**Kick-off: small underwater inspection ROV**

Water and hydropower utilities need to look inside dams, intakes, penstocks and harbour works without sending divers. We will offer them a small tethered inspection ROV. They buy by tender and test every figure at acceptance. Plan for 100 vehicles a year.

**What it must do**
- Dive to 150 m in fresh water and in the sea, sealed to IP68.
- Work for three hours at a stretch, mostly hovering or moving slowly. If it carries a battery, that recharges within 8 hours without opening a seal.
- Push with 25 N ahead and 25 N upward, and reach 2.5 knots for half a minute.
- Give a live view ahead that can be aimed 40 degrees to either side, up and down, and a view astern to watch the tether. It brings its own light.
- Report depth, water temperature and heading.

**Handling**
- One person carries it: 9.5 kg at most in air.
- Ready to dive, it fits a locker of 500 x 320 x 260 mm.
- It may be hauled out by a hook or by the tether, with 200 N upward.
- It rubs along concrete and steel, in water that carries silt and rust flakes.
- A thruster, and a battery if there is one, can be changed without opening the electronics.

**Tether and console (ordered separately)**
- The tether is 150 m long and 7 mm thick. It ends in a six-pin plug and a shackle.
- Its cores are a data pair, key switch, stop button, common return and one free core. A core and its return measure 21 ohms together. No more than 60 V is allowed.
- The console puts 15 V on the key and stop cores.
- The stop button must cut propulsion alone. If the tether parts, everything switches off and the vehicle comes up by itself.

## Design

**What the dive asks for**

1. **Loads.** At 150 m the sea presses with 1,025 x 9.81 x 150 = 1.5 MPa, or 15 bar. The vehicle must float without power, so its volume limits its mass more tightly than the 9.5 kg does. I aim for 7.5 litres and about 7.5 kg.

2. **Energy on board.** Through 21 ohms at 60 V the tether can deliver at most 60²/(4 x 21) = 43 W. I budget 70 W as the mean of a dive, so the vehicle carries batteries. Two packs of 14.4 V and 8 Ah hold 230 Wh, which is 3.3 hours at 70 W.

**Staying upright and coming up**

3. **Batteries in the skids.** One pack lies in each skid tube, 85 mm below the hull's axis. Packs in the main hull, with the skids as empty floats, would need no leads through the webs, but would raise the centre of mass by 1.12 kg x 85 mm / 7.5 kg = 13 mm. Buoyancy acts only about 8 mm above the weight (an estimate), so the vehicle would turn over. Low packs can also be changed without opening the electronics.

4. **Trim.** Sea water carries 2.5% more, about 190 g. Steel slugs of 24 g on a stud in each skid nose make up the difference: twelve for the sea, four for fresh water. Each vehicle is trimmed in a tank to float about 1 N light.

**Walls against 15 bar**

5. **Hull.** PVC pressure pipe, 110 mm outside and bored to 95. The hoop stress in the plain wall is 2 x 1.5 x 55²/(55² - 47.5²) = 12 MPa. Even an endless tube of this section buckles only near 27 bar (E = 3,000 MPa). An aluminium tube could be lighter, but every bracket would need a weld, a clamp or a sealed screw. PVC rails, webs and pylons are solvent-cemented straight on.

6. **Skids.** PVC pipe, 50 mm outside and 42.2 inside, sees 10 MPa. Each acetal nose has a relief valve that lets a failing cell's gas out.

7. **Domes.** Acrylic, 95 mm across with a 4 mm wall. The short cylinder below the hemisphere carries most: 1.5 x 47.5/4 = 18 MPa. An acetal ring on an M108 x 1.5 thread clamps each dome, and turns on a PTFE washer so that it doesn't drag the dome round.

8. **Nine separate rooms.** Hull, four motor pods, two lamps and two skids are sealed from one another. Motor and battery leads cross the joints in PVC ferrules filled with epoxy; the lamps' leads are potted in the hull's wall. Motor phases cross as bare solid pins, because water creeps along strands.

**Thrust in dirty water**

9. **Four equal thrusters.** Two at the stern push ahead and steer; two amidships lift. A single central lift thruster would need a duct through the pressure hull. The lift pair leans out by 15 degrees, which costs 3% of thrust.

10. **Propeller and motor.** For 15 N through a 61 mm duct, water leaves at √(15/(1,025 x 0.00292)) = 2.2 m/s, which takes 17 W ideally. At an efficiency of 47% the shaft needs 36 W, or about 0.11 N m at 3,100 rpm. A 400 KV outrunner rated at 0.13 N m, 0.2 at peak, drives it directly. At 0.024 N m per ampere the peak is 8.4 A, within the 20 A controllers.

11. **Dry motors.** Flooded motors need no shaft seal, but their magnets would collect rust flakes. Mine sit dry behind two PTFE lip seals with grease between them. The seals' drag must come out of the 0.02 N m left at the motor, so it has yet to be measured at 15 bar.

12. **Bearings and heat.** Two 625 bearings carry a 5 mm stainless shaft. Inner and outer spacers match within 0.02 mm, so clamping leaves the bearings their play. Motor heat passes through an aluminium mount into the wetted housing.

**Seeing and steering**

13. **Camera head.** Two small servos turn the bow camera by 45 degrees each way about both axes. The 40 g head, with its weight taken as far out as the lens front, needs 0.04 x 9.81 x 0.0285 = 0.011 N m against 0.07 rated. Turning the whole vehicle would save the servos, but it can't pitch on command. The stern camera is fixed.

14. **Electronics.** Boards and controllers ride on one aluminium tray. Leads from the hull's wall end in plugs on its stern bulkhead, or on the edge of the power board, which reaches through it; with these pulled, the tray slides out at the bow.

15. **Stop circuit.** The key and stop cores each feed a relay coil. Stop opens the propulsion relay alone; a parted tether drops both. The socket's sixth pin is for charging: on deck a 3 A charger plugs in there in the tether's place, since 3 A through 21 ohms would lose 63 V.

**Knocks and hauling out**

16. **Guards.** Two 15 mm polypropylene plates, lighter than water, reach 10 mm further out than the ducts. Cross rods and stainless straps hold them.

17. **Handle.** Polypropylene, 10 mm thick. With 200 N midway between its two studs, 130 mm apart, bending at the hook hole is 6,500 N mm/1,680 mm³ = 4 MPa. Hauled by the tether, nearly all the load reaches one stud: 194 N/(2 x 4.65 x 10 mm²) = 2 MPa of shear below its hole.

**Making 100 a year**

- Pipes, pods, domes, rings, shafts and housings are turned; rails, webs and lamp housings are milled. None needs a mould.
- Guards and handle are routed; straps, tray and bulkheads are laser-cut.
- Camera mounts, yoke and cradle are sintered nylon, since their shelves and posts would take many set-ups to mill.
- Propellers are investment cast. Their twisted blades justify the only tools, one for each hand.
- Motors, servos, cameras, packs, controllers, connectors, probes, seals and bearings are bought.

**Assembly and service**

1. Pot and prove the motor feed-throughs. Cement rails, pods, lamp housings, webs, skids and saddles to the hull on ferrules and dowels; pot the other leads and paint.
2. Bolt on the straps and screw in the hull fittings.
3. Build the thruster cartridges, splice their wires and screw them into the pods. Fit the lamps.
4. Load the packs from the bow, plug them in at the stern mouths and close the skids.
5. Slide in the tray with the bow seat and camera head, and plug it up from the stern.
6. Fit stern seat, domes and rings; test under vacuum.
7. Fit handle, rods and guards; trim in the tank.

A thruster comes out by its pod cap, and its three splices are remade; for a lift thruster the guard comes off first. A battery comes out by its skid noses. The hull stays shut for both.

**Check against the brief**

- 150 m, IP68: to be tested. Plain walls see 12 MPa in PVC and 18 in acrylic, against short-term strengths of about 50 and 70; ports and threads need a pressure test.
- Three hours: to be tested; 3.3 by budget.
- Recharge in 8 hours: to be tested. 16 Ah at 3 A takes 5.3 hours plus the taper, through the tether socket with no seal opened.
- 25 N ahead: not met yet. The thrusters give 30 N by calculation, but at standstill even 25 N x 31 mm = 0.78 N m is more than the 0.6 N m that rights the vehicle, so a steady push pitches it over (see below). Before release, the righting moment must be raised, with weight lower and buoyancy higher, or the stern pods lowered, until the vehicle can hold 25 N ahead. The model doesn't include this change yet: it still has the righting moment of at most 0.6 N m.
- 25 N upward: to be tested. 29 N by calculation at best: to lift, these propellers run in reverse, and their downwash meets pods, rails and skids. That loss has to be worked out before release; above 4 N, the lift propellers need blades made for reverse.
- 2.5 knots: to be tested, at up to 4,000 rpm for half a minute. The drag, and the pitch at that thrust, must be calculated first.
- View: met to the sides and upward, 45 degrees against 40, with a fixed view astern. Downward met only with a slack tether: when it pulls with 3 N, 45 - 19 = 26 degrees are left below level, so the shackle's hole must come lower or the righting moment rise (see below).
- Light, depth, temperature and heading: fitted. Heading is to be tested with lamps and motors running.
- 9.5 kg: met, at about 7.6 kg trimmed for the sea. At 7.5 litres, anything heavier than about 7.7 kg would sink even in the sea.
- Locker: met, 449 x 290 x 232 mm in 500 x 320 x 260.
- 200 N haul: to be proof-loaded.
- Rubbing, silt and rust flakes: to be tested, above all on the shaft seals.
- Tether: met, with six pins and 15 V at most on its cores, where 60 are allowed.
- Stop and parted tether: to be tested in the tank.
- Battery and thruster change: met, by skid noses and pod caps with the hull shut.

**Weak spots**

- The stern thrusters push about 31 mm above the centre of mass. A step to 30 N gives 0.93 N m against at most 0.6 N m of righting moment, so the controller ramps the thrust while drag builds up against it. At standstill that doesn't help, and full thrust can pitch the vehicle right over, bow first. That part I don't accept, since it costs the 25 N ahead.
- The tether pulls high on the handle. I estimate that the bow rises 19 degrees at 3 N and 37 at 10 N; the camera's tilt covers that, but at 20 N none of it is left. This stays open: the shackle's hole must come lower, or the righting moment rise.
- The thrusters are rated under water only.
- Bare aluminium housings, ducts and propellers touch stainless steel and would corrode in the sea. They need anodising and an anode; the model has neither yet.
- A flooded hull or skid sinks the vehicle. Leak probes in these rooms give warning. Recovery then hangs on the tether; whether the buyer accepts that has yet to be asked.

design.py (build123d, millimetres) builds the pieces and their assembly, and ends with product, the parts list, where each made piece names the folder of its shop programs. Its other words: bodies: what moves as one, the first standing still; joins: how the copies of a body hold; joints: a tree, each at 0 in the pose drawn; cables: drawn only; order: each copy with the way it comes from, and how far; show: about six seconds of the product at work; yearly: how many are made in a year; spec: the ratings, loads, sizes and flows of such a product; drives: what moves each axis; tools: tool points with their payload; balances: it walks, flies, swims or balances; tolerances: datums, sizes and fits that matter, by piece. Part 1 of 4:

FILE: design.py
"""Tethered inspection ROV, rated to 150 m: four ducted thrusters, a pan and tilt camera in the bow dome, a fixed one astern.

The bow points to -y, port is +x, and the skids stand on z = 0.
"""
import math
from functools import cache

from build123d import *


# ---- Hull: PVC-U pressure pipe 110 x 8
HULL_Z = 110  # height of its axis
HULL_D, HULL_ID = 110, 95  # bored right through, so that neither the tray nor the trim depends on the pipe's wall
HULL_END = 153  # from the middle
HULL_SHOULDER = 142.7  # where the threaded ends begin
RING_THREAD, RING_PITCH = 108, 1.5  # M108 x 1.5
RING_RELIEF_D, RING_RELIEF_W = 105.6, 2.5
SEAL_LEAD_IN = 2
CEMENT = 0.05  # gap under all that is solvent-cemented to the pipes
FERRULE_D, FERRULE_ID = 7, 5  # PVC tube cemented across each joint that a lead passes: it locates the pieces, seals the way, and the lead is potted in it
PYLON_FERRULE_L, RAIL_FERRULE_L, WEB_FERRULE_L, LAMP_POTTING_L = 28, 19, 36, 7
WIRE_HOLE = FERRULE_D + 2 * CEMENT
PACK_LEAD_D, MOTOR_LEAD_D, MOTOR_WIRE_D, LAMP_LEAD_D = 4, 3, 1.4, 2
BLOCK_PIN_D, BLOCK_PIN_L, BLOCK_PIN_R = 1, 11, 0.9  # water block: each phase crosses a pod's potting as a bare solid pin, so no strand or jacket leads into the hull
BLOCK_PIN_Z, BLOCK_PIN_ANGLES, BLOCK_LAP = (RAIL_FERRULE_L - BLOCK_PIN_L) / 2, (-90, 30, 150), 2  # a wire is soldered over each end
DOWEL_D, DOWEL_L, DOWEL_DEPTH = 4, 5, 2.7  # PVC dowel that locates each of the other saddles, and keys each thruster
DOWEL_HOLE = DOWEL_D + 2 * CEMENT
PORT_THREAD, PORT_PITCH, PORT_HOLE = 10, 1, 10.2  # M10 x 1 penetrators
PORT_NUT_W, PORT_NUT_L, PORT_NUT_T, PORT_TAIL, SOCKET_TAIL = 18, 16, 10, 18, 21  # their nuts inside the hull, and the lengths of their threads
PORT_FACE_D, PORT_FACE_R = 19, 54.2  # their spot faces under the hull
PLUG_Y, PROBE_Y, SENSOR_Y = 60, 120, 98  # vacuum plug, temperature probe, depth sensor
SOCKET_Y = 99  # tether socket, on top
BOSS_D, BOSS_FOOT, BOSS_TOP = 27, 53.2, 57.5  # its pad; foot and top from the hull's axis
KEY_D, KEY_L, KEY_R, KEY_OUT, KEY_SLOT = 2, 14, 50.8, 8.6, 2.5  # solid pin that clocks seat and dome; it is seen in their notches, and enters before the O-rings grip
KEY_HOLE = KEY_D + 0.05  # it is bonded in, on the hole's floor

# ---- Dome, seat and ring; z = 0 is the face that the dome lies on
DOME_R, DOME_WALL, DOME_CENTRE = 47.5, 4, 9
FLANGE_D, DOME_FLANGE_T, SEAT_FLANGE_T = 104, 4, 5
DOME_FACE = HULL_END + SEAT_FLANGE_T
RING_D, RING_L, RING_TOP = 117, 22, 7
SLIP_ID, SLIP_T = 96, 0.5  # PTFE washer on which the ring turns: 7 N m close it
RING_SEAT = DOME_FLANGE_T + SLIP_T
RING_BORE, RING_LIP_BORE, RING_STEP = FLANGE_D + 0.2, 2 * DOME_R + 0.6, -1.8
SEAT_L, SEAT_ID, SEAT_WEB_ID, SEAT_WEB_T = 27, 84, 70, 4
SEAT_SPIGOT = HULL_ID - 0.15
SEAT_GROOVES, SEAT_GROOVE_D, SEAT_GROOVE_W = (-10.1, -14.7), 91, 3.1  # for O-rings 90 x 2.5
FACE_SEAL_D, FACE_SEAL_W, FACE_SEAL_DEPTH = 91, 2.7, 1.55  # for an O-ring 91 x 2
PRY_D, PRY_R, PRY_DEPTH = 16, 48.5, 2  # two slots under the flange take a screwdriver, to lever the seat out
TIE_R, TIE_HOLE = 38.5, 3.4  # circle of the four tray screws
TIES = [(sx * TIE_R / math.sqrt(2), sy * TIE_R / math.sqrt(2)) for sx in (1, -1) for sy in (1, -1)]

# ---- Thrusters; z runs from the pod's blunt end to the duct's mouth, +x points to the hull
THRUSTER_L = 108
STERN_X, STERN_Y = 93, 38  # blunt end of a stern pod
LIFT_X, LIFT_Y, LIFT_Z, LIFT_LEAN = 103, 0, 172, 15  # mouth of a lift duct
POD_D, POD_L, POD_EDGE = 40, 54, 2
POD_BORE, POD_FLOOR, POD_SEAT, POD_WIRE_Z = 32, 4, 46, 31.5
POD_ROOM_D, BELL_ROOM, WIRE_ROOM = 34, (7, 23.5), (27.5, 35.5)  # one room for the motor's bell, and one round its fixed base and mount for the wires' slack
POD_THROAT = 29  # the wall between them leaves 0.5 round the motor, a third of a wire
POD_KEY_Z, POD_KEY_R, KEYWAY_R, KEYWAY_W = 38.5, 14.5, 13.5, DOWEL_D + 0.2  # a dowel in the pod keeps the cartridge from turning
KEYWAY_ANGLES, KEYWAY_END = (90, -90), POD_KEY_Z + KEYWAY_W / 2 + 0.2
CAP_THREAD, CAP_PITCH = 36, 1  # M36 x 1
CAP_TOP, CAP_TOP_D, CAP_ROUND, CAP_SHOULDER = 66, 27, 14, POD_L + 0.2
CAP_PIN_Z, CAP_PIN_D, CAP_PIN_DEPTH = 57, 2.5, 3  # for a hook spanner
HOUSING_Z, HOUSING_FLANGE_D, HOUSING_FLANGE_T = 35, 34.6, 2
CAP_FOOT, CAP_THREAD_END, CAP_RELIEF_D = POD_SEAT + HOUSING_FLANGE_T, CAP_SHOULDER - 1.6, 34.4
HOUSING_GROOVE_Z, HOUSING_GROOVE_D, HOUSING_GROOVE_W = 42, 29.6, 2.1  # for an O-ring 29 x 1.5
NOSE_D, NOSE_CONE_Z, NOSE_TIP_D, NOSE_TOP = 25, 73, 16, 82
MOUNT_THREAD, MOUNT_PITCH, MOUNT_ROOM = 25, 1, 42.5  # M25 x 1
MOUNT_Z, MOUNT_T, MOUNT_BORE, MOUNT_HOLE = 32, 7, 11, 3.2
MOUNT_SLOT, MOUNT_SLOT_L, MOUNT_SLOT_Z = 6, 22, 36.5
MOUNT_FLATS, MOUNT_FLATS_L = 22, 2.8  # for a thin spanner, between motor and housing
PILOT_PLAY = 0.04  # of the mount in the bearing seat and of the motor in the mount, which keeps both shafts in line
MOTOR_D, MOTOR_L, MOTOR_BASE_T, MOTOR_SHAFT_D, MOTOR_SHAFT_L = 28, 26.5, 5, 4, 11
MOTOR_HOLES, MOTOR_SPARE_HOLES = 16, 19  # the 22-size outrunner's cross of four M3
MOTOR_SPOTS = [spot for s in (1, -1) for spot in ((s * MOTOR_HOLES / 2, 0), (0, s * MOTOR_SPARE_HOLES / 2))]
SHAFT_D, SHAFT_Z, SHAFT_TOP, SHAFT_FLAT, SHAFT_FLAT_L = 5, 43.5, 97, 0.5, 5
SHAFT_END_D, SHAFT_STEP, SHAFT_TAP_DEPTH = 4.97, 83, 6.5  # the propeller's seat
BEARING_D, BEARING_W, BEARING_RING_D, BEARING_Z = 16, 5, 8.5, (50, 60)  # two 625 bearings
BEARING_TOP = BEARING_Z[1] + BEARING_W
SPACER_ID, BEARING_SPACER_L = 12.5, BEARING_Z[1] - BEARING_Z[0] - BEARING_W
SHAFT_SPACER_ID, SHAFT_SPACER_D, SPACER_MATCH = SHAFT_D + 0.1, 7.5, 0.02  # inner and outer spacer are faced to one length, so the bearings keep their play
CLIP_D, CLIP_T, CLIP_GROOVE_W, CLIP_ROOM_D, CLIP_ROOM_L = 4, 0.7, 0.75, 11, 1.3  # E-clip DIN 6799
SHAFT_WAY = 5.6
LIP_D, LIP_W, LIP_Z = 12, 4, (72.5, 77.5)  # two lip seals with grease between them
SHIM_ID, SHIM_T = 6, 1  # backs the outer seal's heel
COUPLING_D, COUPLING_Z, COUPLING_NECK_D, COUPLING_NECK_L, SET_SCREW_Z = 10, 37, 7.5, 1.7, (41, 46.2)
COUPLING_STEP = MOUNT_Z + MOTOR_SHAFT_L + 0.2
DUCT_D, DUCT_L, DUCT_WALL, DUCT_LIP = 65, 45, 2, 0.6
DUCT_Z = THRUSTER_L - DUCT_L
STRUT_Z, STRUT_D, STRUT_WALL, STRUT_FOOT, STRUT_END = 69, 4, 0.7, 11.5, 30.4
STRUT_SCREW_R, STRUT_SEAT_D, STRUT_TAP_DEPTH = DUCT_D / 2 - 0.15, STRUT_D + 0.1, 5.2
STRUT_ANGLES = (0, 120, 240)
SCREW_HOLE_25, SINK_25 = 2.7, 5.6  # for screws M2.5
PROP_Z, PROP_D, PROP_PITCH, HUB_D, HUB_L = 84, 59, 60, 10, 20
PROP_BORE_L, PIN_D, PIN_L, PIN_Z, PIN_SLOT_W, PIN_ANGLE = 14, 2, 10, 85.6, 2.4, 50  # drive pin
PIN_SINK = 2.6  # takes the edge off the pin's hole, which the seals pass over
BLADE_Z = 18  # height of the trailing edge on the hub
# Blade sections: degrees from the trailing edge, outer radius, axial thickness at root and rim
BLADE = [(0, PROP_D / 2, 3, 1.3), (15, 28.5, 3.8, 1.3), (30, 26.7, 4.3, 1.3), (45, 24.5, 4.4, 1.3),
         (60, 22, 4.2, 1.3), (73, 19, 3.8, 1.4), (84, 15, 3.3, 1.5), (92, 9, 3, 2)]

# ---- Side rails, stern pylons and lamps
RAIL_X, RAIL_H, RAIL_ROUND, RAIL_Y = 78, 28, 10, -126
RAIL_GROOVE_X, RAIL_GROOVE_Y, RAIL_GROOVE_W, RAIL_GROOVE_R, LAMP_WIRE_Y = 73.5, -99, 19, 5, -112  # a groove in the bow end takes the lamp's lead
RAIL_POCKETS, RAIL_POCKET_L, RAIL_RIB = 2, 34, 3  # pockets behind it give buoyancy; the ribs between them prop the walls against the sea
RAIL_POCKET_Y = [RAIL_GROOVE_Y + RAIL_RIB + RAIL_POCKET_L / 2 + i * (RAIL_POCKET_L + RAIL_RIB) for i in range(RAIL_POCKETS)]
PYLON_L, PYLON_ROUND = 37, 6
LAMP_X, LAMP_D, LAMP_L = 77, 35, 24
LAMP_STEP_R, LAMP_STEP_Z = RING_D / 2 + 0.5, HULL_SHOULDER + RAIL_Y  # clears the dome ring
LAMP_THREAD, LAMP_PITCH, LAMP_THREAD_L = 28, 1, 6.5  # M28 x 1
LAMP_BORE, LAMP_BORE_L, LAMP_WIRE_R, LAMP_WIRE_D = 26, 20, 6.5, 3
LAMP_CORE, LAMP_CORE_L, LAMP_LEAD_IN = LAMP_THREAD - LAMP_PITCH, LAMP_THREAD_L + 2 * LAMP_PITCH, 1.4  # a 20 degree cone leads the O-ring into the bore
SLEEVE_L, SLEEVE_WALL, SLEEVE_HOLE = 16.5, 0.4, LAMP_WIRE_D + 0.2  # brass tube from the barrel through the housing: it keys the one and guards the lead
LAMP_DOWEL_Z = 8
BEZEL_L, BEZEL_ID, BEZEL_MOUTH = 5, 18, 21
BEZEL_PIN_R, BEZEL_PIN_D, BEZEL_PIN_DEPTH = 12, 1.5, 2  # for a pin spanner
BARREL_L, BARREL_FLOOR, BARREL_ID = 15, 6.5, 17
BARREL_GROOVE_Z, BARREL_GROOVE_D, BARREL_GROOVE_W = 3, 23.6, 2.1  # for an O-ring 23 x 1.5
GLASS_D, GLASS_T, GLASS_SEAL_D, GLASS_SEAL_W = 20, 4, 22.4, 2.1  # for an O-ring 20 x 1.5
GLASS_SEAT = BARREL_L - GLASS_T - 0.2  # the bezel stops on the barrel, clear of the glass
LED_D, LED_T, LED_HOLES = 16, 1.5, 11

# ---- Skids, which hold the batteries, and their webs
SKID_X, SKID_D, SKID_END = 55, 50, 200
SKID_Z = SKID_D / 2
SKID_ID, SKID_SEAL_D, SKID_SEAL_L = 42.2, 45, 8  # PVC-U pressure pipe 50 x 4, bored right through, so that the trim doesn't depend on its wall
SKID_THREAD, SKID_PITCH, SKID_THREAD_END = 44, 1.5, 21  # M44 x 1.5
SKID_NOSE_R, SKID_SPIGOT_L, SKID_PIN_D, SKID_PIN_Z = 24.5, 18, 3.5, 7  # two holes for a pin spanner
SKID_GROOVE_Z, SKID_GROOVE_D, SKID_GROOVE_W = -5, 41.8, 2.7  # for an O-ring 41 x 2
SKID_LAND_L, SKID_RELIEF_D, SKID_RELIEF_W = 7, 41.6, 2.5
NOSE_ROOM_D, NOSE_ROOM_L, SKIRT_D = 35, 24, 41  # a skirt round the trim slugs and their stud; its rim is the battery's stop
VENT_THREAD, VENT_PITCH, VENT_L, VENT_TAP_DEPTH, VENT_WAY_Z = 5, 0.8, 10, 11.3, 14  # a relief valve lets a failing cell's gas out through the spanner's holes
VENT_HEAD_D, VENT_HEAD_T, VENT_GROOVE_D, VENT_GROOVE_DEPTH = 12, 4, 9.1, 1.2  # its head seats on the room's turned floor, with an O-ring 6 x 1.5
WEB_SPAN = math.hypot(SKID_X, HULL_Z - SKID_Z)  # between the axes of hull and skid
WEB_LEAN = math.degrees(math.atan2(SKID_X, HULL_Z - SKID_Z))
WEB_Y, WEB_L, WEB_T, WEB_ROUND = 92, 74, 20, 4
WEB_HOLES, WEB_HOLE_D, WEB_HOLE_PITCH = 3, 12, 18
WEB_HOLE_R = (HULL_D / 2 + WEB_SPAN - SKID_D / 2) / 2
WEB_WIRE_Y = 30  # way of the battery's lead; a dowel stands as far the other way
PACK_D, PACK_L, PACK_CAP_L, CELL_D = 41.5, 289, 13, 20.35
PACK_LEAD_R, PACK_PROBE_R = 13, 13  # its pigtail and its leak probe, on the stern cap
PACK_PLUG, PACK_PLUG_Y = (13.5, 5.5, 22), 154  # pigtail and lead are long enough to be plugged outside the tube's mouth, and are then coiled in
PACK_Y = WEB_Y + WEB_WIRE_Y - FERRULE_D / 2 - PACK_L  # it stops on the web's ferrule, which stands into the bore and guards the lead
PAD_D, PAD_ID, PAD_T = 44, 16, 8  # stuck on the pack's bow end, against the nose's rim; it grips the tube's bore, so the pack neither rattles nor turns
PAD_SQUEEZED = PACK_Y + SKID_END - NOSE_ROOM_L
SLUG_D, SLUG_ID, SLUG_HOLE, SLUG_L = 34, 13, 4.5, 4  # 24 g each; a nose takes four, round the valve's head
TRIM_STUD_D, TRIM_STUD_PITCH, TRIM_STUD_L, TRIM_STUD_R = 4, 0.7, 30, (SLUG_D + SLUG_ID) / 4
TRIM_STUD_OUT, TRIM_TAP_DEPTH = 20, 11.5  # it ends 4 inside the rim
SLUGS = (3, 3, 3, 3)  # in the bow and the stern noses, as trimmed for the sea; for fresh water two come out of each

# ---- Handle, saddles and cross rods; heights from the hull's axis
HANDLE_L, HANDLE_T, HANDLE_TOP, HANDLE_SIDE_R = 163, 10, 122, 54
HANDLE_GAP_L, HANDLE_GAP_TOP, HANDLE_GAP_R = 96, 90, 20
HANDLE_HOLES = [(0, 106, 8), (33, 102, 5), (-33, 102, 5), (61, 89, 5), (-61, 89, 5)]  # y, z, diameter
TOW_HOLE = HANDLE_HOLES[3]  # the aftmost takes the tether's shackle, and the large one a hook for lifting
ROD_Y, ROD_Z, ROD_D, ROD_TAP_DEPTH = 65, 67, 10, 19
SADDLE_T, SADDLE_W, SADDLE_BLOCK_W, SADDLE_TOP, SADDLE_BRIDGE = 15, 86, 35, 74, 59.5
SADDLE_ARC_R, SADDLE_ARC_Z, SADDLE_HOLE_X, SADDLE_HOLE_Z, SADDLE_HOLE_D = 49, 16, 12, 60, 4
SADDLE_PIN_X, SADDLE_PIN_Z, SADDLE_PIN_D = 38, 43.3, 2  # small hole in each horn
SADDLE_FOOT = SADDLE_ARC_Z + math.sqrt(SADDLE_ARC_R ** 2 - (SADDLE_BLOCK_W / 2) ** 2)  # where the fork leaves the crescent
SADDLE_SLOT, STUD_HOLE = HANDLE_T + 0.2, 5.3

# ---- Guards and straps
GUARD_X, GUARD_T, GUARD_L, GUARD_Z, GUARD_TOP = 130, 15, 428, 3, 194
GUARD_TOP_R, GUARD_FOOT_R, GUARD_EDGE = 72, 52, 1
WINDOW_L, WINDOW_TOP, WINDOW_R, SILL_Z, SILL_R, WINDOW_LOBE_R = 374, 167, 50, 97, 290, 16
ARCH_W, SLOT_Z, SLOT_END_R = 32, 30, 9  # the arch under the window, and the slot under the arch
ROD_L = GUARD_X - SADDLE_BLOCK_W / 2
STRAP_Y, STRAP_W, STRAP_T, STRAP_BEND_R = WEB_Y + WEB_HOLE_PITCH, 34, 1.5, 2
STRAP_Z, STRAP_TOP, STRAP_BOLT_Z, STRAP_HOLE, STRAP_TAB_END = 51, 71, 62.5, 6.6, 8.5
STRAP_BOLT_PITCH, SCREW_HOLE_5, SINK_5 = STRAP_W / 2, 5.5, 11.2  # two screws M5 through the guard
STRAP_BOLT_Y = (STRAP_BOLT_PITCH / 2, -STRAP_BOLT_PITCH / 2)
LOCK_WASHER_ID, LOCK_WASHER_D, LOCK_WASHER_T = 5.1, 9.2, 1.2  # DIN 127 B
BUSH_FLANGE_D, BUSH_FLANGE_T, BUSH_D, BUSH_L, WASHER_T = 16, 2, WEB_HOLE_D - 0.2, WEB_T - 0.4, 1.6

# ---- Tray; heights from the hull's axis
BULKHEAD_D, BULKHEAD_T, BULKHEAD_WINDOW_R, BULKHEAD_BAR = 94.2, 3, 33, 14
TRAY_Y = SEAT_L + BULKHEAD_T - DOME_FACE  # its front edge
TRAY_L, TRAY_W, TRAY_T, TRAY_Z, TONGUE_W = 207, 70, 2, -8, 30
TRAY_SLOT = (12, 11)
PANEL_Y = TRAY_Y + TRAY_L + BULKHEAD_T  # aft face of the stern bulkhead, where every lead from the hull's wall plugs in
PANEL_X, MOTOR_ROW, SIGNAL_ROW, LOW_X, LOW_ROW = (8, 23.5), -18.5, 19, 18, -31  # its sockets' columns and rows
MOTOR_PLUG, SIGNAL_PLUG, SOCKET_NOSE, SOCKET_FLANGE_T, SOCKET_COLLAR, PLUG_L = (12, 8), (9, 6), 8, 1.2, 5, 9
CATCH, CATCH_Z, LEVER_W, LEVER_T, LEVER_GAP, LEVER_PIVOT = 0.6, 3, 3, 0.8, 1.4, 3.5  # a thumb lever on each plug hooks over a catch on its socket's collar, aft of the panel
KEY_RIB = 0.8  # each kind of socket has a rib in a place of its own, so no plug goes into another kind
PANEL = {  # kind: size, place of the rib, and x, z and turn of each socket; the levers face up, those of the low pair inboard
    "Motor": (MOTOR_PLUG, -2, [(side * PANEL_X[1], MOTOR_ROW, 0) for side in (1, -1)]),
    "Lift": (MOTOR_PLUG, 2, [(side * PANEL_X[0], MOTOR_ROW, 0) for side in (1, -1)]),
    "Signal": (SIGNAL_PLUG, -2.1, [(side * PANEL_X[0], SIGNAL_ROW, 0) for side in (1, -1)]),  # depth and temperature, on one bus
    "Lamp": (SIGNAL_PLUG, -0.7, [(side * PANEL_X[1], SIGNAL_ROW, 0) for side in (1, -1)]),  # each with a skid's leak probe
    "Modem": (SIGNAL_PLUG, 0.7, [(-LOW_X, LOW_ROW, 90)]),  # the tether's data pair
    "Camera": (SIGNAL_PLUG, 2.1, [(LOW_X, LOW_ROW, -90)]),  # the stern one
}
PANEL_WINDOW, PANEL_WINDOW_Z = (65, 15.5), 4.75  # the power board reaches through it, so that its plugs stand free with the others
SIDE_NOTCH_X, SIDE_NOTCH_Z, SIDE_NOTCH_W, KEEL_NOTCH_Z = 37, -1, 20, -35
TRAY_ROD_D, TRAY_ROD_TAP_DEPTH = 6, 11
SPACER_L, BOARD_T, BOARD_W, BOARD_CORNER = 6, 1.6, 64, 2
BOARD_Z = TRAY_Z + TRAY_T + SPACER_L
POWER_Y, POWER_L = 6, 160
POWER_HOLES = [(x, y - POWER_Y) for x in (-28, 28) for y in (-58, 14, 62)]
PEG_D, PEG_PITCH, PEG_Y = 3, 4.7, POWER_L / 2 - 4.6  # holes for the pegs of the Micro-Fit socket that takes the tether's lead
CONTROL_Y, CONTROL_L, STACK_PITCH = -100, 48, 36
STACK_HOLES = [(sx * STACK_PITCH / 2, sy * STACK_PITCH / 2) for sx in (1, -1) for sy in (1, -1)]
MODULE_W, MODULE_GAP = 44, (4, 10)  # Ethernet switch and tether modem hang under the tray
SWITCH_Z = TRAY_Z - MODULE_GAP[0]
MODEM_Z = SWITCH_Z - BOARD_T - MODULE_GAP[1]
ESC_X, ESC_Y, ESC_L, ESC_W, ESC_H, ESC_EAR_X, ESC_EAR_T = 15, (30, -40), 34, 14, 10, 10.5, 2
ESC_FEED_Y = [y - ESC_L / 2 - 12 for y in ESC_Y]  # where their supply leads rise to the power board
FEED_PITCH, FEED_HOLE = 5.4, 1.8  # holes for those leads
LEAK_Z, LEAK_HOLE, SINK_2 = -40, 2.2, 4.48
BATTERY_PLUG_X, POWER_LINK_Y, CONTROL_LINK_Y, SERVO_PLUG_X = 19, -54, -81, 7  # sockets on the boards
SIDE_PLUG_Y = {"leak": CONTROL_Y - 19.5, "lamp": CONTROL_Y - 11, "module": CONTROL_Y, "sensor": CONTROL_Y + 11.7}

# ---- Camera head; origin at the dome's centre
MOUNT_DISC_D, MOUNT_DISC_T = SEAT_ID - 0.6, 3
MOUNT_BACK = DOME_CENTRE + SEAT_L - SEAT_WEB_T  # from the dome's centre to the seat's web
SERVO_L, SERVO_W, SERVO_AXIS, SERVO_DOWN, SERVO_UP = 23.5, 8, 5.5, 12, 4.5
SERVO_EARS, SERVO_EAR_T, SERVO_HOLES = 33, 1.5, (-20.5, 8)
HORN_TOP, HORN_T, HORN_L, HORN_W, HORN_HOLE = 8, 2.5, 17, 6, 5.5
PAN_Z, SHELF_T, SHELF_W = -29, 6, 14  # underside of the pan servo's ears
TILT_Z = 3
YOKE_X, YOKE_T, YOKE_W, YOKE_DROP, YOKE_EYE_R = 19.5, 3, 12, 3, 9
PIVOT_D, PIVOT_L, PIVOT_BEARING_D, PIVOT_BEARING_W, PIVOT_RING_D = 3, 10, 7, 3, 4.3  # 683 bearing
CRADLE_F, CRADLE_T, CAMERA_F, POST_D, PILOT = 4.3, 2, 10.5, 5, 1.8
CAMERA_W, CAMERA_HOLES, LENS_D, LENS_L = 32, 28, 14, 18
CAMERA_SPOTS = [(sx * CAMERA_HOLES / 2, sy * CAMERA_HOLES / 2) for sx in (1, -1) for sy in (1, -1)]
CAMERA_PLUG = (-8, -6)
REAR_CAMERA_F = 3
HEAD_RANGE = 45
BOND_PLAY, PIVOT_SHOULDER_D, PIVOT_PLAY = 0.1, 5.8, 0.4  # the pin is pressed into the bearing on the bench; both are bonded in last, in line with the servo
SACHET_L, SACHET_W, SACHET_T, SACHET_Y = 40, 20, 5, 16  # silica gel on the back of the stern camera's mount keeps the domes from misting

UP = (Align.CENTER, Align.CENTER, Align.MIN)
DOWN = (Align.CENTER, Align.CENTER, Align.MAX)
CUT = Mode.SUBTRACT
DRILL_POINT = 0.3  # a drill's cone, in diameters


def sin(degrees):
    return math.sin(math.radians(degrees))


def cos(degrees):
    return math.cos(math.radians(degrees))


def section(*points, plane=Plane.XZ):
    """A closed outline through (radius, height) points, to revolve."""
    with BuildSketch(plane) as sketch:
        Polygon(*points, align=None)
    return sketch.sketch


def band(d0, d1, z0, z1):
    """The section of a ring between two diameters and two heights."""
    return section((d0 / 2, z0), (d1 / 2, z0), (d1 / 2, z1), (d0 / 2, z1))


def rim(builder, d, z):
    """The circular edge of that diameter round the z axis at that height."""
    return [e for e in builder.edges().filter_by(GeomType.CIRCLE) if abs(2 * e.radius - d) < 1e-3 and (e.arc_center - Vector(0, 0, z)).length < 1e-3]


def drilling(at, along, d, depth, sink=0):
    """What a drill takes out: a hole with its point, countersunk to the diameter sink at 90 degrees."""
    mouth = [(sink / 2 + 1, -1), (d / 2, (sink - d) / 2)] if sink else [(d / 2, -1)]
    with BuildPart(mode=Mode.PRIVATE) as hole:
        revolve(section((0, -1), *mouth, (d / 2, depth), (0, depth + DRILL_POINT * d)), Axis.Z)
    return Plane(origin=at, z_dir=along) * hole.part


def tapping(at, along, d, pitch, depth):
    """A blind tapped hole: the thread at its major diameter, and the core hole three pitches deeper."""
    core, floor = (d - pitch) / 2, depth + 3 * pitch
    with BuildPart(mode=Mode.PRIVATE) as hole:
        revolve(section((0, -1), (d / 2, -1), (d / 2, depth), (core, depth), (core, floor), (0, floor + 2 * DRILL_POINT * core)), Axis.Z)
    return Plane(origin=at, z_dir=along) * hole.part


def lift_frame(side, height=HULL_Z):
    """Place of a lift thruster, with the hull's axis at that height."""
    axis = Vector(side * sin(LIFT_LEAN), 0, cos(LIFT_LEAN))
    mouth = Vector(side * LIFT_X, LIFT_Y, LIFT_Z - HULL_Z + height)
    return Plane(mouth - axis * THRUSTER_L, (-side * cos(LIFT_LEAN), 0, sin(LIFT_LEAN)), axis)


# ======================================================================== Hull
def lift_ferrule_way(r):
    """A point on the port lift pod's ferrule, so far from the pod's axis; heights from the hull's axis."""
    return lift_frame(1, 0).from_local_coords((r, 0, POD_WIRE_Z))


def hull_pin_holes():
    """Mouth, direction, diameter and depth. In the tube's own frame z points to the bow and y up."""
    r = HULL_D / 2
    keys = [((0, KEY_R, end * HULL_END), (0, 0, -end), KEY_HOLE, KEY_L - KEY_OUT) for end in (1, -1)]
    places = [(Vector(0, 1, 0), end * ROD_Y) for end in (1, -1)]
    for side in (1, -1):
        places += [(Vector(side, 0, 0), LAMP_DOWEL_Z - RAIL_Y), (Vector(side * sin(WEB_LEAN), -cos(WEB_LEAN), 0), WEB_Y + WEB_WIRE_Y)]
    return keys + [(out * r + Vector(0, 0, z), -out, DOWEL_HOLE, DOWEL_DEPTH) for out, z in places]


def hull_wire_holes():
    """The same for each lead's hole."""
    r, lift, holes = HULL_D / 2, lift_ferrule_way(POD_ROOM_D / 2 + RAIL_FERRULE_L - 8), []
    for side in (1, -1):
        holes += [((side * r, 0, -LAMP_WIRE_Y), (-side, 0, 0), FERRULE_ID, 10),
                  ((side * lift.X, lift.Z, -LIFT_Y), (-side * cos(LIFT_LEAN), sin(LIFT_LEAN), 0), WIRE_HOLE, 12),
                  ((side * r, 0, -STERN_Y - POD_WIRE_Z), (-side, 0, 0), WIRE_HOLE, 10),
                  ((side * r * sin(WEB_LEAN), -r * cos(WEB_LEAN), -WEB_Y - WEB_WIRE_Y), (-side * sin(WEB_LEAN), cos(WEB_LEAN), 0), WIRE_HOLE, 10)]
    return holes


def make_hull_tube():
    with BuildPart() as hull:
        revolve(band(HULL_ID, HULL_D, -HULL_SHOULDER, HULL_SHOULDER), Axis.Z)
        for end in (1, -1):
            revolve(band(HULL_ID, RING_THREAD, end * HULL_SHOULDER, end * HULL_END), Axis.Z)
            revolve(band(RING_RELIEF_D, HULL_D, end * HULL_SHOULDER, end * (HULL_SHOULDER + RING_RELIEF_W)), Axis.Z, mode=CUT)
            chamfer(rim(hull, RING_THREAD, end * HULL_END), 1)
            # 15 degree lead-in for the tray and the O-rings
            revolve(section((0, end * HULL_END), (HULL_ID / 2 + 0.5, end * HULL_END), (HULL_ID / 2, end * (HULL_END - SEAL_LEAD_IN)), (0, end * (HULL_END - SEAL_LEAD_IN))), Axis.Z, mode=CUT)
        for hole in hull_pin_holes() + hull_wire_holes():
            add(drilling(*hole), mode=CUT)
        with Locations(Plane((0, BOSS_FOOT, -SOCKET_Y), z_dir=(0, 1, 0))):
            Cylinder(BOSS_D / 2 + CEMENT, 5, align=UP, mode=CUT)
            Cylinder(PORT_HOLE / 2, 10, align=DOWN, mode=CUT)
        with Locations(*[Plane((0, -PORT_FACE_R, -y), z_dir=(0, -1, 0)) for y in (PLUG_Y, PROBE_Y, SENSOR_Y)]):
            Cylinder(PORT_FACE_D / 2, 5, align=UP, mode=CUT)
            Cylinder(PORT_HOLE / 2, 10, align=DOWN, mode=CUT)
    return hull.part


def ferrule(length):
    with BuildPart() as tube:
        revolve(band(FERRULE_ID, FERRULE_D, 0, length), Axis.Z)
    return tube.part


def make_pylon_ferrule():
    return ferrule(PYLON_FERRULE_L)


def make_rail_ferrule():
    return ferrule(RAIL_FERRULE_L)


def make_web_ferrule():
    return ferrule(WEB_FERRULE_L)


def make_motor_potting():
    """Solid round the three pins; the wires that are soldered to them lie in its ends."""
    with BuildPart() as potting:
        revolve(band(MOTOR_LEAD_D, FERRULE_ID, 0, RAIL_FERRULE_L), Axis.Z)
        revolve(band(0, FERRULE_ID, BLOCK_PIN_Z + BLOCK_LAP, BLOCK_PIN_Z + BLOCK_PIN_L - BLOCK_LAP), Axis.Z)
        with PolarLocations(BLOCK_PIN_R, 3, BLOCK_PIN_ANGLES[0]):
            Hole(BLOCK_PIN_D / 2)
    return potting.part


def make_locating_dowel():
    with BuildPart() as pin:
        Cylinder(DOWEL_D / 2, DOWEL_L, align=UP)
    return pin.part


def make_socket_boss():
    height = BOSS_TOP - BOSS_FOOT
    with BuildPart() as boss:
        revolve(band(PORT_HOLE, BOSS_D, 0, height), Axis.Z)
        fillet(rim(boss, BOSS_D, height), 1.5)
    return boss.part


def make_port_nut():
    """Lies in the hull's bore, whose axis is z; the curve keeps it from turning, so a fitting is tightened from outside alone."""
    floor = HULL_ID / 2 - PORT_NUT_T
    with BuildPart() as nut:
        with BuildSketch():
            Circle(HULL_ID / 2)
            with Locations((0, floor)):
                Rectangle(PORT_NUT_W, HULL_ID, align=(Align.CENTER, Align.MIN), mode=Mode.INTERSECT)
        extrude(amount=PORT_NUT_L / 2, both=True)
        add(drilling((0, floor, 0), (0, 1, 0), PORT_THREAD, PORT_NUT_T + 1), mode=CUT)
    return nut.part


def key_notch():
    """Open to the rim of a flange."""
    with BuildSketch(mode=Mode.PRIVATE) as notch:
        with Locations((0, KEY_R + KEY_SLOT)):
            SlotCenterToCenter(2 * KEY_SLOT, KEY_SLOT, rotation=90)
    return notch.sketch


def make_dome_seat():
    with BuildPart() as seat:
        revolve(band(SEAT_WEB_ID, SEAT_SPIGOT, -SEAT_L, 0), Axis.Z)
        revolve(band(SEAT_ID, FLANGE_D, -SEAT_FLANGE_T, 0), Axis.Z)
        revolve(band(FACE_SEAL_D, FACE_SEAL_D + 2 * FACE_SEAL_W, -FACE_SEAL_DEPTH, 0), Axis.Z, mode=CUT)
        revolve(band(0, SEAT_ID, SEAT_WEB_T - SEAT_L, 0), Axis.Z, mode=CUT)
        for z in SEAT_GROOVES:
            revolve(band(SEAT_GROOVE_D, FLANGE_D, z, z + SEAT_GROOVE_W), Axis.Z, mode=CUT)
        chamfer(rim(seat, SEAT_SPIGOT, -SEAT_L), 1)
        chamfer(rim(seat, SEAT_ID, 0), 0.5)
        with Locations(*TIES):
            Hole(TIE_HOLE / 2)
        extrude(key_notch(), -SEAT_FLANGE_T, mode=CUT)
        with BuildSketch(Plane.XY.offset(-SEAT_FLANGE_T)):
            with PolarLocations(PRY_R + PRY_D / 2, 2):
                Circle(PRY_D / 2)
        extrude(amount=PRY_DEPTH, mode=CUT)
    return seat.part


def make_dome():
    with BuildPart() as dome:
        with BuildSketch(Plane.XZ):
            with Locations((0, DOME_CENTRE)):
                Circle(DOME_R)
                Circle(DOME_R - DOME_WALL, mode=CUT)
                Rectangle(DOME_R + 1, DOME_R + 1, align=Align.MIN, mode=Mode.INTERSECT)
            with Locations((DOME_R - DOME_WALL, 0)):
                Rectangle(DOME_WALL, DOME_CENTRE, align=Align.MIN)
                Rectangle(FLANGE_D / 2 - DOME_R + DOME_WALL, DOME_FLANGE_T, align=Align.MIN)
        revolve(axis=Axis.Z)
        extrude(key_notch(), DOME_FLANGE_T, mode=CUT)
    return dome.part


def make_dome_ring():
    foot = RING_TOP - RING_L
    with BuildPart() as ring:
        revolve(band(RING_LIP_BORE, RING_D, foot, RING_TOP), Axis.Z)
        revolve(band(0, RING_BORE, foot, RING_SEAT), Axis.Z, mode=CUT)
        revolve(band(0, RING_THREAD, foot, RING_STEP), Axis.Z, mode=CUT)
        chamfer(rim(ring, RING_D, RING_TOP), 1.5)
        chamfer(rim(ring, RING_D, foot) + rim(ring, RING_LIP_BORE, RING_TOP) + rim(ring, RING_THREAD, foot), 0.5)
    return ring.part


def make_side_rail(side=1):
    """Fairing along the hull from the lamp to the stern pod; it carries the lift pod. The hull's axis is y."""
    with BuildPart() as rail:
        with BuildSketch(Plane.XZ.offset(-STERN_Y)) as profile:
            Rectangle(RAIL_X, RAIL_H, align=(Align.MIN, Align.CENTER))
            fillet(profile.vertices().group_by(Axis.X)[-1], RAIL_ROUND)
            Circle(HULL_D / 2 + CEMENT, mode=CUT)
        extrude(amount=STERN_Y - RAIL_Y)
        with Locations(lift_frame(1, 0)):
            Cylinder(POD_D / 2 + CEMENT, THRUSTER_L, align=UP, mode=CUT)
        add(drilling(lift_ferrule_way(POD_ROOM_D / 2), lift_frame(1, 0).x_dir, WIRE_HOLE, RAIL_FERRULE_L), mode=CUT)
        with BuildPart(mode=CUT) as hollow:
            with BuildSketch(Plane.YZ):
                with Locations((RAIL_Y, 0)):
                    SlotOverall(2 * (RAIL_GROOVE_Y - RAIL_Y), RAIL_GROOVE_W)
                with Locations(*[(y, 0) for y in RAIL_POCKET_Y]):
                    SlotOverall(RAIL_POCKET_L, RAIL_GROOVE_W)
            extrude(amount=RAIL_GROOVE_X)
            fillet(hollow.edges().group_by(Axis.X)[-1], RAIL_GROOVE_R)
        if side < 0:
            mirror(about=Plane.YZ, mode=Mode.REPLACE)
    return rail.part


def make_port_rail():
    return make_side_rail(1)


def make_starboard_rail():
    return make_side_rail(-1)


def make_stern_pylon():
    """Between the hull, whose axis is z, and a stern pod."""
    with BuildPart() as pylon:
        Box(STERN_X, RAIL_H, PYLON_L, align=(Align.MIN, Align.CENTER, Align.MIN))
        fillet(pylon.edges().filter_by(Axis.X).group_by(Axis.Z)[-1], PYLON_ROUND)
        Cylinder(HULL_D / 2 + CEMENT, PYLON_L, align=UP, mode=CUT)
        with Locations((STERN_X, 0)):
            Cylinder(POD_D / 2 + CEMENT, PYLON_L, align=UP, mode=CUT)
        add(drilling((0, 0, POD_WIRE_Z), (1, 0, 0), WIRE_HOLE, STERN_X), mode=CUT)
    return pylon.part


def make_lamp_housing():
    """Lug beside the bow ring. Its back is z = 0, and the hull's axis is z."""
    with BuildPart() as lamp:
        with BuildSketch():
            Rectangle(LAMP_X, LAMP_D, align=(Align.MIN, Align.CENTER))
            with Locations((LAMP_X, 0)):
                Circle(LAMP_D / 2)
            Circle(HULL_D / 2 + CEMENT, mode=CUT)
        extrude(amount=LAMP_L)
        with Locations((0, 0, LAMP_STEP_Z)):
            Cylinder(LAMP_STEP_R, LAMP_L, align=UP, mode=CUT)
        with Locations((LAMP_X, 0, LAMP_L)):
            Cylinder(LAMP_BORE / 2, LAMP_BORE_L, align=DOWN, mode=CUT)
            Cylinder(LAMP_THREAD / 2, LAMP_THREAD_L, align=DOWN, mode=CUT)
            Cylinder(LAMP_CORE / 2, LAMP_CORE_L, align=DOWN, mode=CUT)
            with Locations((0, 0, -LAMP_CORE_L)):
                Cone(LAMP_BORE / 2, LAMP_CORE / 2, LAMP_LEAD_IN, align=DOWN, mode=CUT)
        with Locations((LAMP_X - LAMP_WIRE_R, 0)):
            Hole(SLEEVE_HOLE / 2)
        add(drilling((HULL_D / 2, 0, LAMP_DOWEL_Z), (1, 0, 0), DOWEL_HOLE, DOWEL_DEPTH), mode=CUT)
    return lamp.part


def make_lamp_barrel():
    """Heat sink of the LED, wetted at its rim."""
    with BuildPart() as barrel:
        revolve(band(0, LAMP_BORE - 0.1, 0, BARREL_L), Axis.Z)
        revolve(band(0, BARREL_ID, BARREL_FLOOR, BARREL_L), Axis.Z, mode=CUT)
        revolve(band(0, GLASS_D + 0.1, GLASS_SEAT, BARREL_L), Axis.Z, mode=CUT)
        revolve(band(0, GLASS_SEAL_D, BARREL_L - GLASS_SEAL_W, BARREL_L), Axis.Z, mode=CUT)
        revolve(band(BARREL_GROOVE_D, LAMP_BORE, BARREL_GROOVE_Z, BARREL_GROOVE_Z + BARREL_GROOVE_W), Axis.Z, mode=CUT)
        chamfer(rim(barrel, LAMP_BORE - 0.1, 0), 0.6)
        with Locations((-LAMP_WIRE_R, 0)):
            Hole((LAMP_WIRE_D + BOND_PLAY) / 2)
        with Locations((0, LED_HOLES / 2), (0, -LED_HOLES / 2)):
            Hole(1)
    return barrel.part


def make_lamp_sleeve():
    with BuildPart() as sleeve:
        revolve(band(LAMP_WIRE_D - 2 * SLEEVE_WALL, LAMP_WIRE_D, 0, SLEEVE_L), Axis.Z)
    return sleeve.part


def make_lamp_bezel():
    with BuildPart() as bezel:
        revolve(band(BEZEL_ID, LAMP_THREAD, 0, BEZEL_L), Axis.Z)
        chamfer(rim(bezel, BEZEL_ID, BEZEL_L), (BEZEL_MOUTH - BEZEL_ID) / 2)
        chamfer(rim(bezel, LAMP_THREAD, 0) + rim(bezel, LAMP_THREAD, BEZEL_L), 0.5)
        for side in (1, -1):
            add(drilling((side * BEZEL_PIN_R, 0, BEZEL_L), (0, 0, -1), BEZEL_PIN_D, BEZEL_PIN_DEPTH), mode=CUT)
    return bezel.part


def make_web():
    """Joins a skid to the hull. The hull's axis is y, and the skid lies below it on -z."""
    with BuildPart() as web:
        with BuildSketch(Plane.XY.offset(-WEB_SPAN)):
            RectangleRounded(WEB_T, WEB_L, WEB_ROUND)
        extrude(amount=WEB_SPAN)
        with BuildSketch(Plane.XZ):
            Circle(HULL_D / 2 + CEMENT)
            with Locations((0, -WEB_SPAN)):
                Circle(SKID_D / 2 + CEMENT)
        extrude(amount=WEB_L, both=True, mode=CUT)
        with BuildSketch(Plane.YZ):
            with Locations((0, -WEB_HOLE_R)), GridLocations(WEB_HOLE_PITCH, 0, WEB_HOLES, 1):
                Circle(WEB_HOLE_D / 2)
        extrude(amount=WEB_T, both=True, mode=CUT)
        add(drilling((0, WEB_WIRE_Y, 0), (0, 0, -1), WIRE_HOLE, WEB_SPAN), mode=CUT)
        add(drilling((0, -WEB_WIRE_Y, -HULL_D / 2), (0, 0, -1), DOWEL_HOLE, DOWEL_DEPTH), mode=CUT)
    return web.part


def make_skid_tube():
    with BuildPart() as tube:
        revolve(band(SKID_ID, SKID_D, -SKID_END, SKID_END), Axis.Z)
        for end in (1, -1):
            revolve(band(0, SKID_THREAD, end * SKID_END, end * (SKID_END - SKID_THREAD_END)), Axis.Z, mode=CUT)
            revolve(section((0, end * SKID_END), (SKID_SEAL_D / 2 + 0.4, end * SKID_END), (SKID_SEAL_D / 2, end * (SKID_END - 1.5)),
                            (SKID_SEAL_D / 2, end * (SKID_END - SKID_SEAL_L)), (0, end * (SKID_END - SKID_SEAL_L))), Axis.Z, mode=CUT)
        add(drilling((SKID_D / 2, 0, WEB_Y + WEB_WIRE_Y), (-1, 0, 0), WIRE_HOLE, 6), mode=CUT)
    return tube.part


def skid_pin_holes():
    """Mouth, direction, diameter and depth; they slant, and meet beyond the relief valve's tip."""
    mouths = [Vector(side * math.sqrt(SKID_NOSE_R ** 2 - SKID_PIN_Z ** 2), 0, SKID_PIN_Z) for side in (1, -1)]
    runs = [Vector(0, 0, VENT_WAY_Z) - mouth for mouth in mouths]
    return [(mouth - run.normalized(), run.normalized(), SKID_PIN_D, run.length) for mouth, run in zip(mouths, runs)]


def make_skid_nose():
    with BuildPart() as nose:
        with BuildSketch(Plane.XZ):
            Circle(SKID_NOSE_R)
            Rectangle(SKID_D, SKID_D, align=Align.MIN, mode=Mode.INTERSECT)
        revolve(axis=Axis.Z)
        revolve(band(0, SKID_SEAL_D - 0.2, -SKID_LAND_L, 0), Axis.Z)
        revolve(band(0, SKID_THREAD, -SKID_SPIGOT_L, -SKID_LAND_L), Axis.Z)
        revolve(band(SKID_GROOVE_D, SKID_D, SKID_GROOVE_Z, SKID_GROOVE_Z + SKID_GROOVE_W), Axis.Z, mode=CUT)
        revolve(band(SKID_RELIEF_D, SKID_D, -SKID_LAND_L - SKID_RELIEF_W, -SKID_LAND_L), Axis.Z, mode=CUT)
        chamfer(rim(nose, SKID_THREAD, -SKID_SPIGOT_L), 1)
        revolve(band(0, SKIRT_D, -NOSE_ROOM_L, -SKID_SPIGOT_L), Axis.Z)
        revolve(band(0, NOSE_ROOM_D, -NOSE_ROOM_L, 0), Axis.Z, mode=CUT)
        chamfer(rim(nose, NOSE_ROOM_D, -NOSE_ROOM_L) + rim(nose, SKIRT_D, -NOSE_ROOM_L), 0.3)
        add(tapping((0, 0, 0), (0, 0, 1), VENT_THREAD, VENT_PITCH, VENT_TAP_DEPTH), mode=CUT)
        add(tapping((0, TRIM_STUD_R, 0), (0, 0, 1), TRIM_STUD_D, TRIM_STUD_PITCH, TRIM_TAP_DEPTH), mode=CUT)
        for hole in skid_pin_holes():
            add(drilling(*hole), mode=CUT)
    return nose.part


def make_trim_slug():
    with BuildPart() as slug:
        revolve(band(SLUG_ID, SLUG_D, 0, SLUG_L), Axis.Z)
        with Locations((0, -TRIM_STUD_R)):
            Hole(SLUG_HOLE / 2)
    return slug.part

def make_battery_pad():
    with BuildPart() as pad:
        revolve(band(PAD_ID, PAD_D, 0, PAD_T), Axis.Z)
    return pad.part


# ======================================================================== Handle and guards
def make_handle_saddle():
    """Crescent on the hull with a fork for the handle. The hull's axis is z."""
    with BuildPart() as saddle:
        with BuildSketch():
            with Locations((0, SADDLE_ARC_Z)):
                Circle(SADDLE_ARC_R)
            Rectangle(SADDLE_BLOCK_W, SADDLE_TOP, align=(Align.CENTER, Align.MIN))
            Rectangle(SADDLE_W, SADDLE_TOP, align=(Align.CENTER, Align.MIN), mode=Mode.INTERSECT)
            Circle(HULL_D / 2 + CEMENT, mode=CUT)
            with Locations((0, SADDLE_BRIDGE)):
                Rectangle(SADDLE_SLOT, SADDLE_TOP, align=(Align.CENTER, Align.MIN), mode=CUT)
            with Locations((SADDLE_HOLE_X, SADDLE_HOLE_Z), (-SADDLE_HOLE_X, SADDLE_HOLE_Z)):
                Circle(SADDLE_HOLE_D / 2, mode=CUT)
            with Locations((SADDLE_PIN_X, SADDLE_PIN_Z), (-SADDLE_PIN_X, SADDLE_PIN_Z)):
                Circle(SADDLE_PIN_D / 2, mode=CUT)
        extrude(amount=SADDLE_T / 2, both=True)
        add(drilling((-SADDLE_BLOCK_W / 2, ROD_Z, 0), (1, 0, 0), STUD_HOLE, SADDLE_BLOCK_W + 1), mode=CUT)
        add(drilling((0, SADDLE_BRIDGE, 0), (0, -1, 0), DOWEL_HOLE, 6), mode=CUT)
    return saddle.part


def make_handle():
    """Arch of three arcs; x runs along the hull, y = 0 is the hull's axis."""
    foot, reach = HULL_D / 2, HANDLE_L / 2 - HANDLE_SIDE_R
    spring = foot + 6  # height of the side arcs' centres
    rise = HANDLE_TOP - spring - HANDLE_SIDE_R
    crown_r = HANDLE_SIDE_R + (reach ** 2 + rise ** 2) / (2 * rise)
    turn = math.degrees(math.asin(reach / (crown_r - HANDLE_SIDE_R)))
    blend = (reach + HANDLE_SIDE_R * sin(turn), spring + HANDLE_SIDE_R * cos(turn))
    with BuildPart() as handle:
        with BuildSketch() as outline:
            with BuildLine():
                Polyline((-HANDLE_L / 2, spring), (-HANDLE_L / 2, foot), (HANDLE_L / 2, foot), (HANDLE_L / 2, spring))
                RadiusArc(blend, (HANDLE_L / 2, spring), HANDLE_SIDE_R)
                RadiusArc((-blend[0], blend[1]), blend, crown_r)
                RadiusArc((-HANDLE_L / 2, spring), (-blend[0], blend[1]), HANDLE_SIDE_R)
            make_face()
            RectangleRounded(HANDLE_GAP_L, 2 * HANDLE_GAP_TOP, HANDLE_GAP_R, mode=CUT)
            with Locations((ROD_Y, 0), (-ROD_Y, 0)):  # notches over the saddles' bridges
                RectangleRounded(SADDLE_T + 3.4, 2 * SADDLE_BRIDGE + 0.4, 1.6, mode=CUT)
            for y, z, d in HANDLE_HOLES + [(ROD_Y, ROD_Z, STUD_HOLE), (-ROD_Y, ROD_Z, STUD_HOLE)]:
                with Locations((y, z)):
                    Circle(d / 2, mode=CUT)
        extrude(amount=HANDLE_T / 2, both=True)
    return handle.part


def make_cross_rod():
    with BuildPart() as rod:
        Cylinder(ROD_D / 2, ROD_L, align=UP)
        add(tapping((0, 0, 0), (0, 0, 1), 5, 0.8, ROD_TAP_DEPTH), mode=CUT)
        add(tapping((0, 0, ROD_L), (0, 0, -1), 5, 0.8, ROD_TAP_DEPTH), mode=CUT)
    return rod.part


GUARD_HOLES = [(s * ROD_Y, HULL_Z + ROD_Z) for s in (1, -1)] + [(s * STRAP_Y + y, STRAP_BOLT_Z) for s in (1, -1) for y in STRAP_BOLT_Y]


def make_guard():
    """x runs along the hull, y is the height, and z = 0 is the inner face."""
    with BuildPart() as guard:
        with BuildSketch(mode=Mode.PRIVATE) as window:
            Rectangle(WINDOW_L, WINDOW_TOP, align=(Align.CENTER, Align.MIN))
            fillet(window.vertices().group_by(Axis.Y)[-1], WINDOW_R)
            with Locations((0, SILL_Z - SILL_R)):
                Circle(SILL_R, mode=CUT)
            fillet(window.vertices().group_by(Axis.Y)[0], WINDOW_LOBE_R)
        with BuildSketch(mode=Mode.PRIVATE) as slot:
            with Locations((0, SILL_Z - SILL_R)):
                Circle(SILL_R - ARCH_W)
            with Locations((0, SLOT_Z)):
                Rectangle(GUARD_L, SILL_Z, align=(Align.CENTER, Align.MIN), mode=Mode.INTERSECT)
            fillet(slot.vertices().group_by(Axis.Y)[0], SLOT_END_R)
        with BuildSketch() as plate:
            with Locations((0, GUARD_Z)):
                Rectangle(GUARD_L, GUARD_TOP - GUARD_Z, align=(Align.CENTER, Align.MIN))
            fillet(plate.vertices().group_by(Axis.Y)[-1], GUARD_TOP_R)
            fillet(plate.vertices().group_by(Axis.Y)[0], GUARD_FOOT_R)
            add([window.sketch, slot.sketch], mode=CUT)
        extrude(amount=GUARD_T)
        fillet(guard.edges().group_by(Axis.Z)[-1], GUARD_EDGE)
        for x, y in GUARD_HOLES:
            add(drilling((x, y, GUARD_T), (0, 0, -1), SCREW_HOLE_5, GUARD_T + 1, SINK_5), mode=CUT)
    return guard.part


WEB_OUT = Vector(cos(WEB_LEAN), 0, sin(WEB_LEAN))  # normal of a port web's outer face
WEB_UP = Vector(-sin(WEB_LEAN), 0, cos(WEB_LEAN))
STRAP_EYE = Vector(0, 0, HULL_Z) - WEB_UP * WEB_HOLE_R + WEB_OUT * (WEB_T / 2)  # where the strap's bolt enters the web
STRAP_KNEE = STRAP_EYE - WEB_UP * ((STRAP_EYE.Z - STRAP_Z) / WEB_UP.Z)


def make_strap():
    """Reaches from a web to a guard; drawn as on the port side."""
    tip = STRAP_EYE + WEB_UP * STRAP_TAB_END
    inner_tip, inner_knee = tip + WEB_OUT * STRAP_T, STRAP_KNEE.X + STRAP_T * math.tan(math.radians(45 - WEB_LEAN / 2))
    outside = [(tip.X, tip.Z), (STRAP_KNEE.X, STRAP_Z), (GUARD_X, STRAP_Z), (GUARD_X, STRAP_TOP)]
    inside = [(GUARD_X - STRAP_T, STRAP_TOP), (GUARD_X - STRAP_T, STRAP_Z + STRAP_T), (inner_knee, STRAP_Z + STRAP_T), (inner_tip.X, inner_tip.Z)]
    with BuildPart() as strap:
        with BuildSketch(Plane.XZ):
            with BuildLine():
                FilletPolyline(*outside, radius=STRAP_BEND_R + STRAP_T)
                FilletPolyline(*inside, radius=STRAP_BEND_R)
                Line(outside[-1], inside[0])
                Line(inside[-1], outside[0])
            make_face()
        extrude(amount=STRAP_W / 2, both=True)
        add(drilling(STRAP_EYE, WEB_OUT, STRAP_HOLE, STRAP_T + 0.1), mode=CUT)
        for y in STRAP_BOLT_Y:
            add(drilling((GUARD_X, y, STRAP_BOLT_Z), (-1, 0, 0), SCREW_HOLE_5, STRAP_T + 0.1), mode=CUT)
    return strap.part


def make_web_bush():
    with BuildPart() as bush:
        revolve(band(STRAP_HOLE, BUSH_D, 0, BUSH_L), Axis.Z)
        revolve(band(STRAP_HOLE, BUSH_FLANGE_D, -BUSH_FLANGE_T, 0), Axis.Z)
        chamfer(rim(bush, BUSH_D, BUSH_L), 0.6)
    return bush.part


# ======================================================================== Thruster
def make_motor_pod():
    with BuildPart() as pod:
        revolve(band(0, POD_D, 0, POD_L), Axis.Z)
        fillet(rim(pod, POD_D, 0), POD_EDGE)
        revolve(band(0, POD_THROAT, POD_FLOOR, POD_L), Axis.Z, mode=CUT)
        revolve(band(0, POD_BORE, WIRE_ROOM[0], POD_L), Axis.Z, mode=CUT)
        for room in (BELL_ROOM, WIRE_ROOM):
            revolve(band(0, POD_ROOM_D, *room), Axis.Z, mode=CUT)
        revolve(band(0, CAP_THREAD, POD_SEAT, POD_L), Axis.Z, mode=CUT)
        chamfer(rim(pod, POD_BORE, POD_SEAT) + rim(pod, POD_THROAT, WIRE_ROOM[0]), 0.4)
        for z, d in ((POD_WIRE_Z, WIRE_HOLE), (POD_KEY_Z, DOWEL_HOLE)):
            add(drilling((POD_D / 2, 0, z), (-1, 0, 0), d, 6), mode=CUT)
    return pod.part


def make_pod_cap():
    """Screws into the pod and clamps the bearing housing's flange."""
    with BuildPart() as cap:
        with BuildSketch(Plane.XZ):
            with BuildLine():
                Polyline((CAP_TOP_D / 2, CAP_TOP), (0, CAP_TOP), (0, CAP_SHOULDER), (POD_D / 2, CAP_SHOULDER))
                RadiusArc((CAP_TOP_D / 2, CAP_TOP), (POD_D / 2, CAP_SHOULDER), CAP_ROUND)
            make_face()
        revolve(axis=Axis.Z)
        revolve(band(0, CAP_THREAD, CAP_FOOT, CAP_THREAD_END), Axis.Z)
        revolve(band(0, CAP_RELIEF_D, CAP_FOOT, CAP_SHOULDER), Axis.Z)
        revolve(band(0, NOSE_D + 0.1, CAP_FOOT, CAP_TOP), Axis.Z, mode=CUT)
        chamfer(rim(cap, CAP_THREAD, CAP_FOOT) + rim(cap, NOSE_D + 0.1, CAP_FOOT), 0.6)
        for side in (1, -1):
            add(drilling((0, side * POD_D / 2, CAP_PIN_Z), (0, -side, 0), CAP_PIN_D, CAP_PIN_DEPTH), mode=CUT)
    return cap.part


def keyways():
    """One for each hand of thruster, so that the ducts' struts stand mirrored."""
    with BuildSketch(mode=Mode.PRIVATE) as slots:
        with Locations(*[Rot(0, 0, angle) * Pos(KEYWAY_R, 0) for angle in KEYWAY_ANGLES]):
            RectangleRounded(2 * KEYWAY_W, KEYWAY_W, 1.1, align=(Align.MIN, Align.CENTER))
    return slots.sketch


def make_bearing_housing():
    with BuildPart() as housing:
        revolve(band(SHAFT_WAY, POD_BORE - 0.1, HOUSING_Z, POD_SEAT), Axis.Z)
        revolve(band(SHAFT_WAY, HOUSING_FLANGE_D, POD_SEAT, CAP_FOOT), Axis.Z)
        revolve(section((SHAFT_WAY / 2, CAP_FOOT), (NOSE_D / 2, CAP_FOOT), (NOSE_D / 2, NOSE_CONE_Z), (NOSE_TIP_D / 2, NOSE_TOP), (SHAFT_WAY / 2, NOSE_TOP)), Axis.Z)
        revolve(band(HOUSING_GROOVE_D, POD_D, HOUSING_GROOVE_Z, HOUSING_GROOVE_Z + HOUSING_GROOVE_W), Axis.Z, mode=CUT)
        revolve(band(0, MOUNT_THREAD, HOUSING_Z, MOUNT_ROOM), Axis.Z, mode=CUT)
        revolve(band(0, BEARING_D, HOUSING_Z, BEARING_TOP), Axis.Z, mode=CUT)
        revolve(band(0, CLIP_ROOM_D, HOUSING_Z, BEARING_TOP + CLIP_ROOM_L), Axis.Z, mode=CUT)
        revolve(band(0, LIP_D, LIP_Z[0], NOSE_TOP), Axis.Z, mode=CUT)
        chamfer(rim(housing, POD_BORE - 0.1, HOUSING_Z) + rim(housing, BEARING_D, MOUNT_ROOM) + rim(housing, LIP_D, NOSE_TOP), 0.6)
        extrude(Pos(0, 0, HOUSING_Z) * keyways(), KEYWAY_END - HOUSING_Z, mode=CUT)
        for angle in STRUT_ANGLES:
            way = Vector(cos(angle), sin(angle), 0)
            foot = way * STRUT_FOOT + Vector(0, 0, STRUT_Z)
            with Locations(Plane(foot, z_dir=way)):
                Cylinder(STRUT_SEAT_D / 2, 3, align=UP, mode=CUT)
            add(tapping(foot, -way, 2.5, 0.45, STRUT_TAP_DEPTH), mode=CUT)
    return housing.part


def make_motor_mount():
    """Carries the motor and leads its heat into the wetted housing; its two fingers clamp the bearings' outer rings."""
    with BuildPart() as mount:
        revolve(band(MOUNT_BORE, MOUNT_THREAD, MOUNT_Z, MOUNT_Z + MOUNT_T), Axis.Z)
        revolve(band(MOUNT_BORE, BEARING_D - PILOT_PLAY, MOUNT_Z, BEARING_Z[0]), Axis.Z)
        chamfer(rim(mount, MOUNT_THREAD, MOUNT_Z + MOUNT_T) + rim(mount, BEARING_D - PILOT_PLAY, BEARING_Z[0]), 0.5)
        with BuildSketch(Plane.XY.offset(MOUNT_SLOT_Z)):  # lets the keys reach the motor's screws and the coupling
            SlotOverall(MOUNT_SLOT_L, MOUNT_SLOT)
        extrude(amount=BEARING_Z[0] - MOUNT_SLOT_Z, mode=CUT)
        with Locations(*[(0, side * (MOUNT_FLATS / 2 + 2), MOUNT_Z) for side in (1, -1)]):
            Box(MOUNT_THREAD, 4, MOUNT_FLATS_L, align=UP, mode=CUT)
        with Locations((MOTOR_HOLES / 2, 0), (-MOTOR_HOLES / 2, 0)):
            Hole(MOUNT_HOLE / 2)
    return mount.part


def make_bearing_spacer():
    with BuildPart() as spacer:
        revolve(band(SPACER_ID, BEARING_D - 0.1, 0, BEARING_SPACER_L), Axis.Z)
        chamfer(rim(spacer, BEARING_D - 0.1, BEARING_SPACER_L), 0.3)
    return spacer.part


def make_shaft_spacer():
    """Lies between the bearings' inner rings; the second bearing is pressed home against it."""
    with BuildPart() as spacer:
        revolve(band(SHAFT_SPACER_ID, SHAFT_SPACER_D, 0, BEARING_SPACER_L), Axis.Z)
    return spacer.part
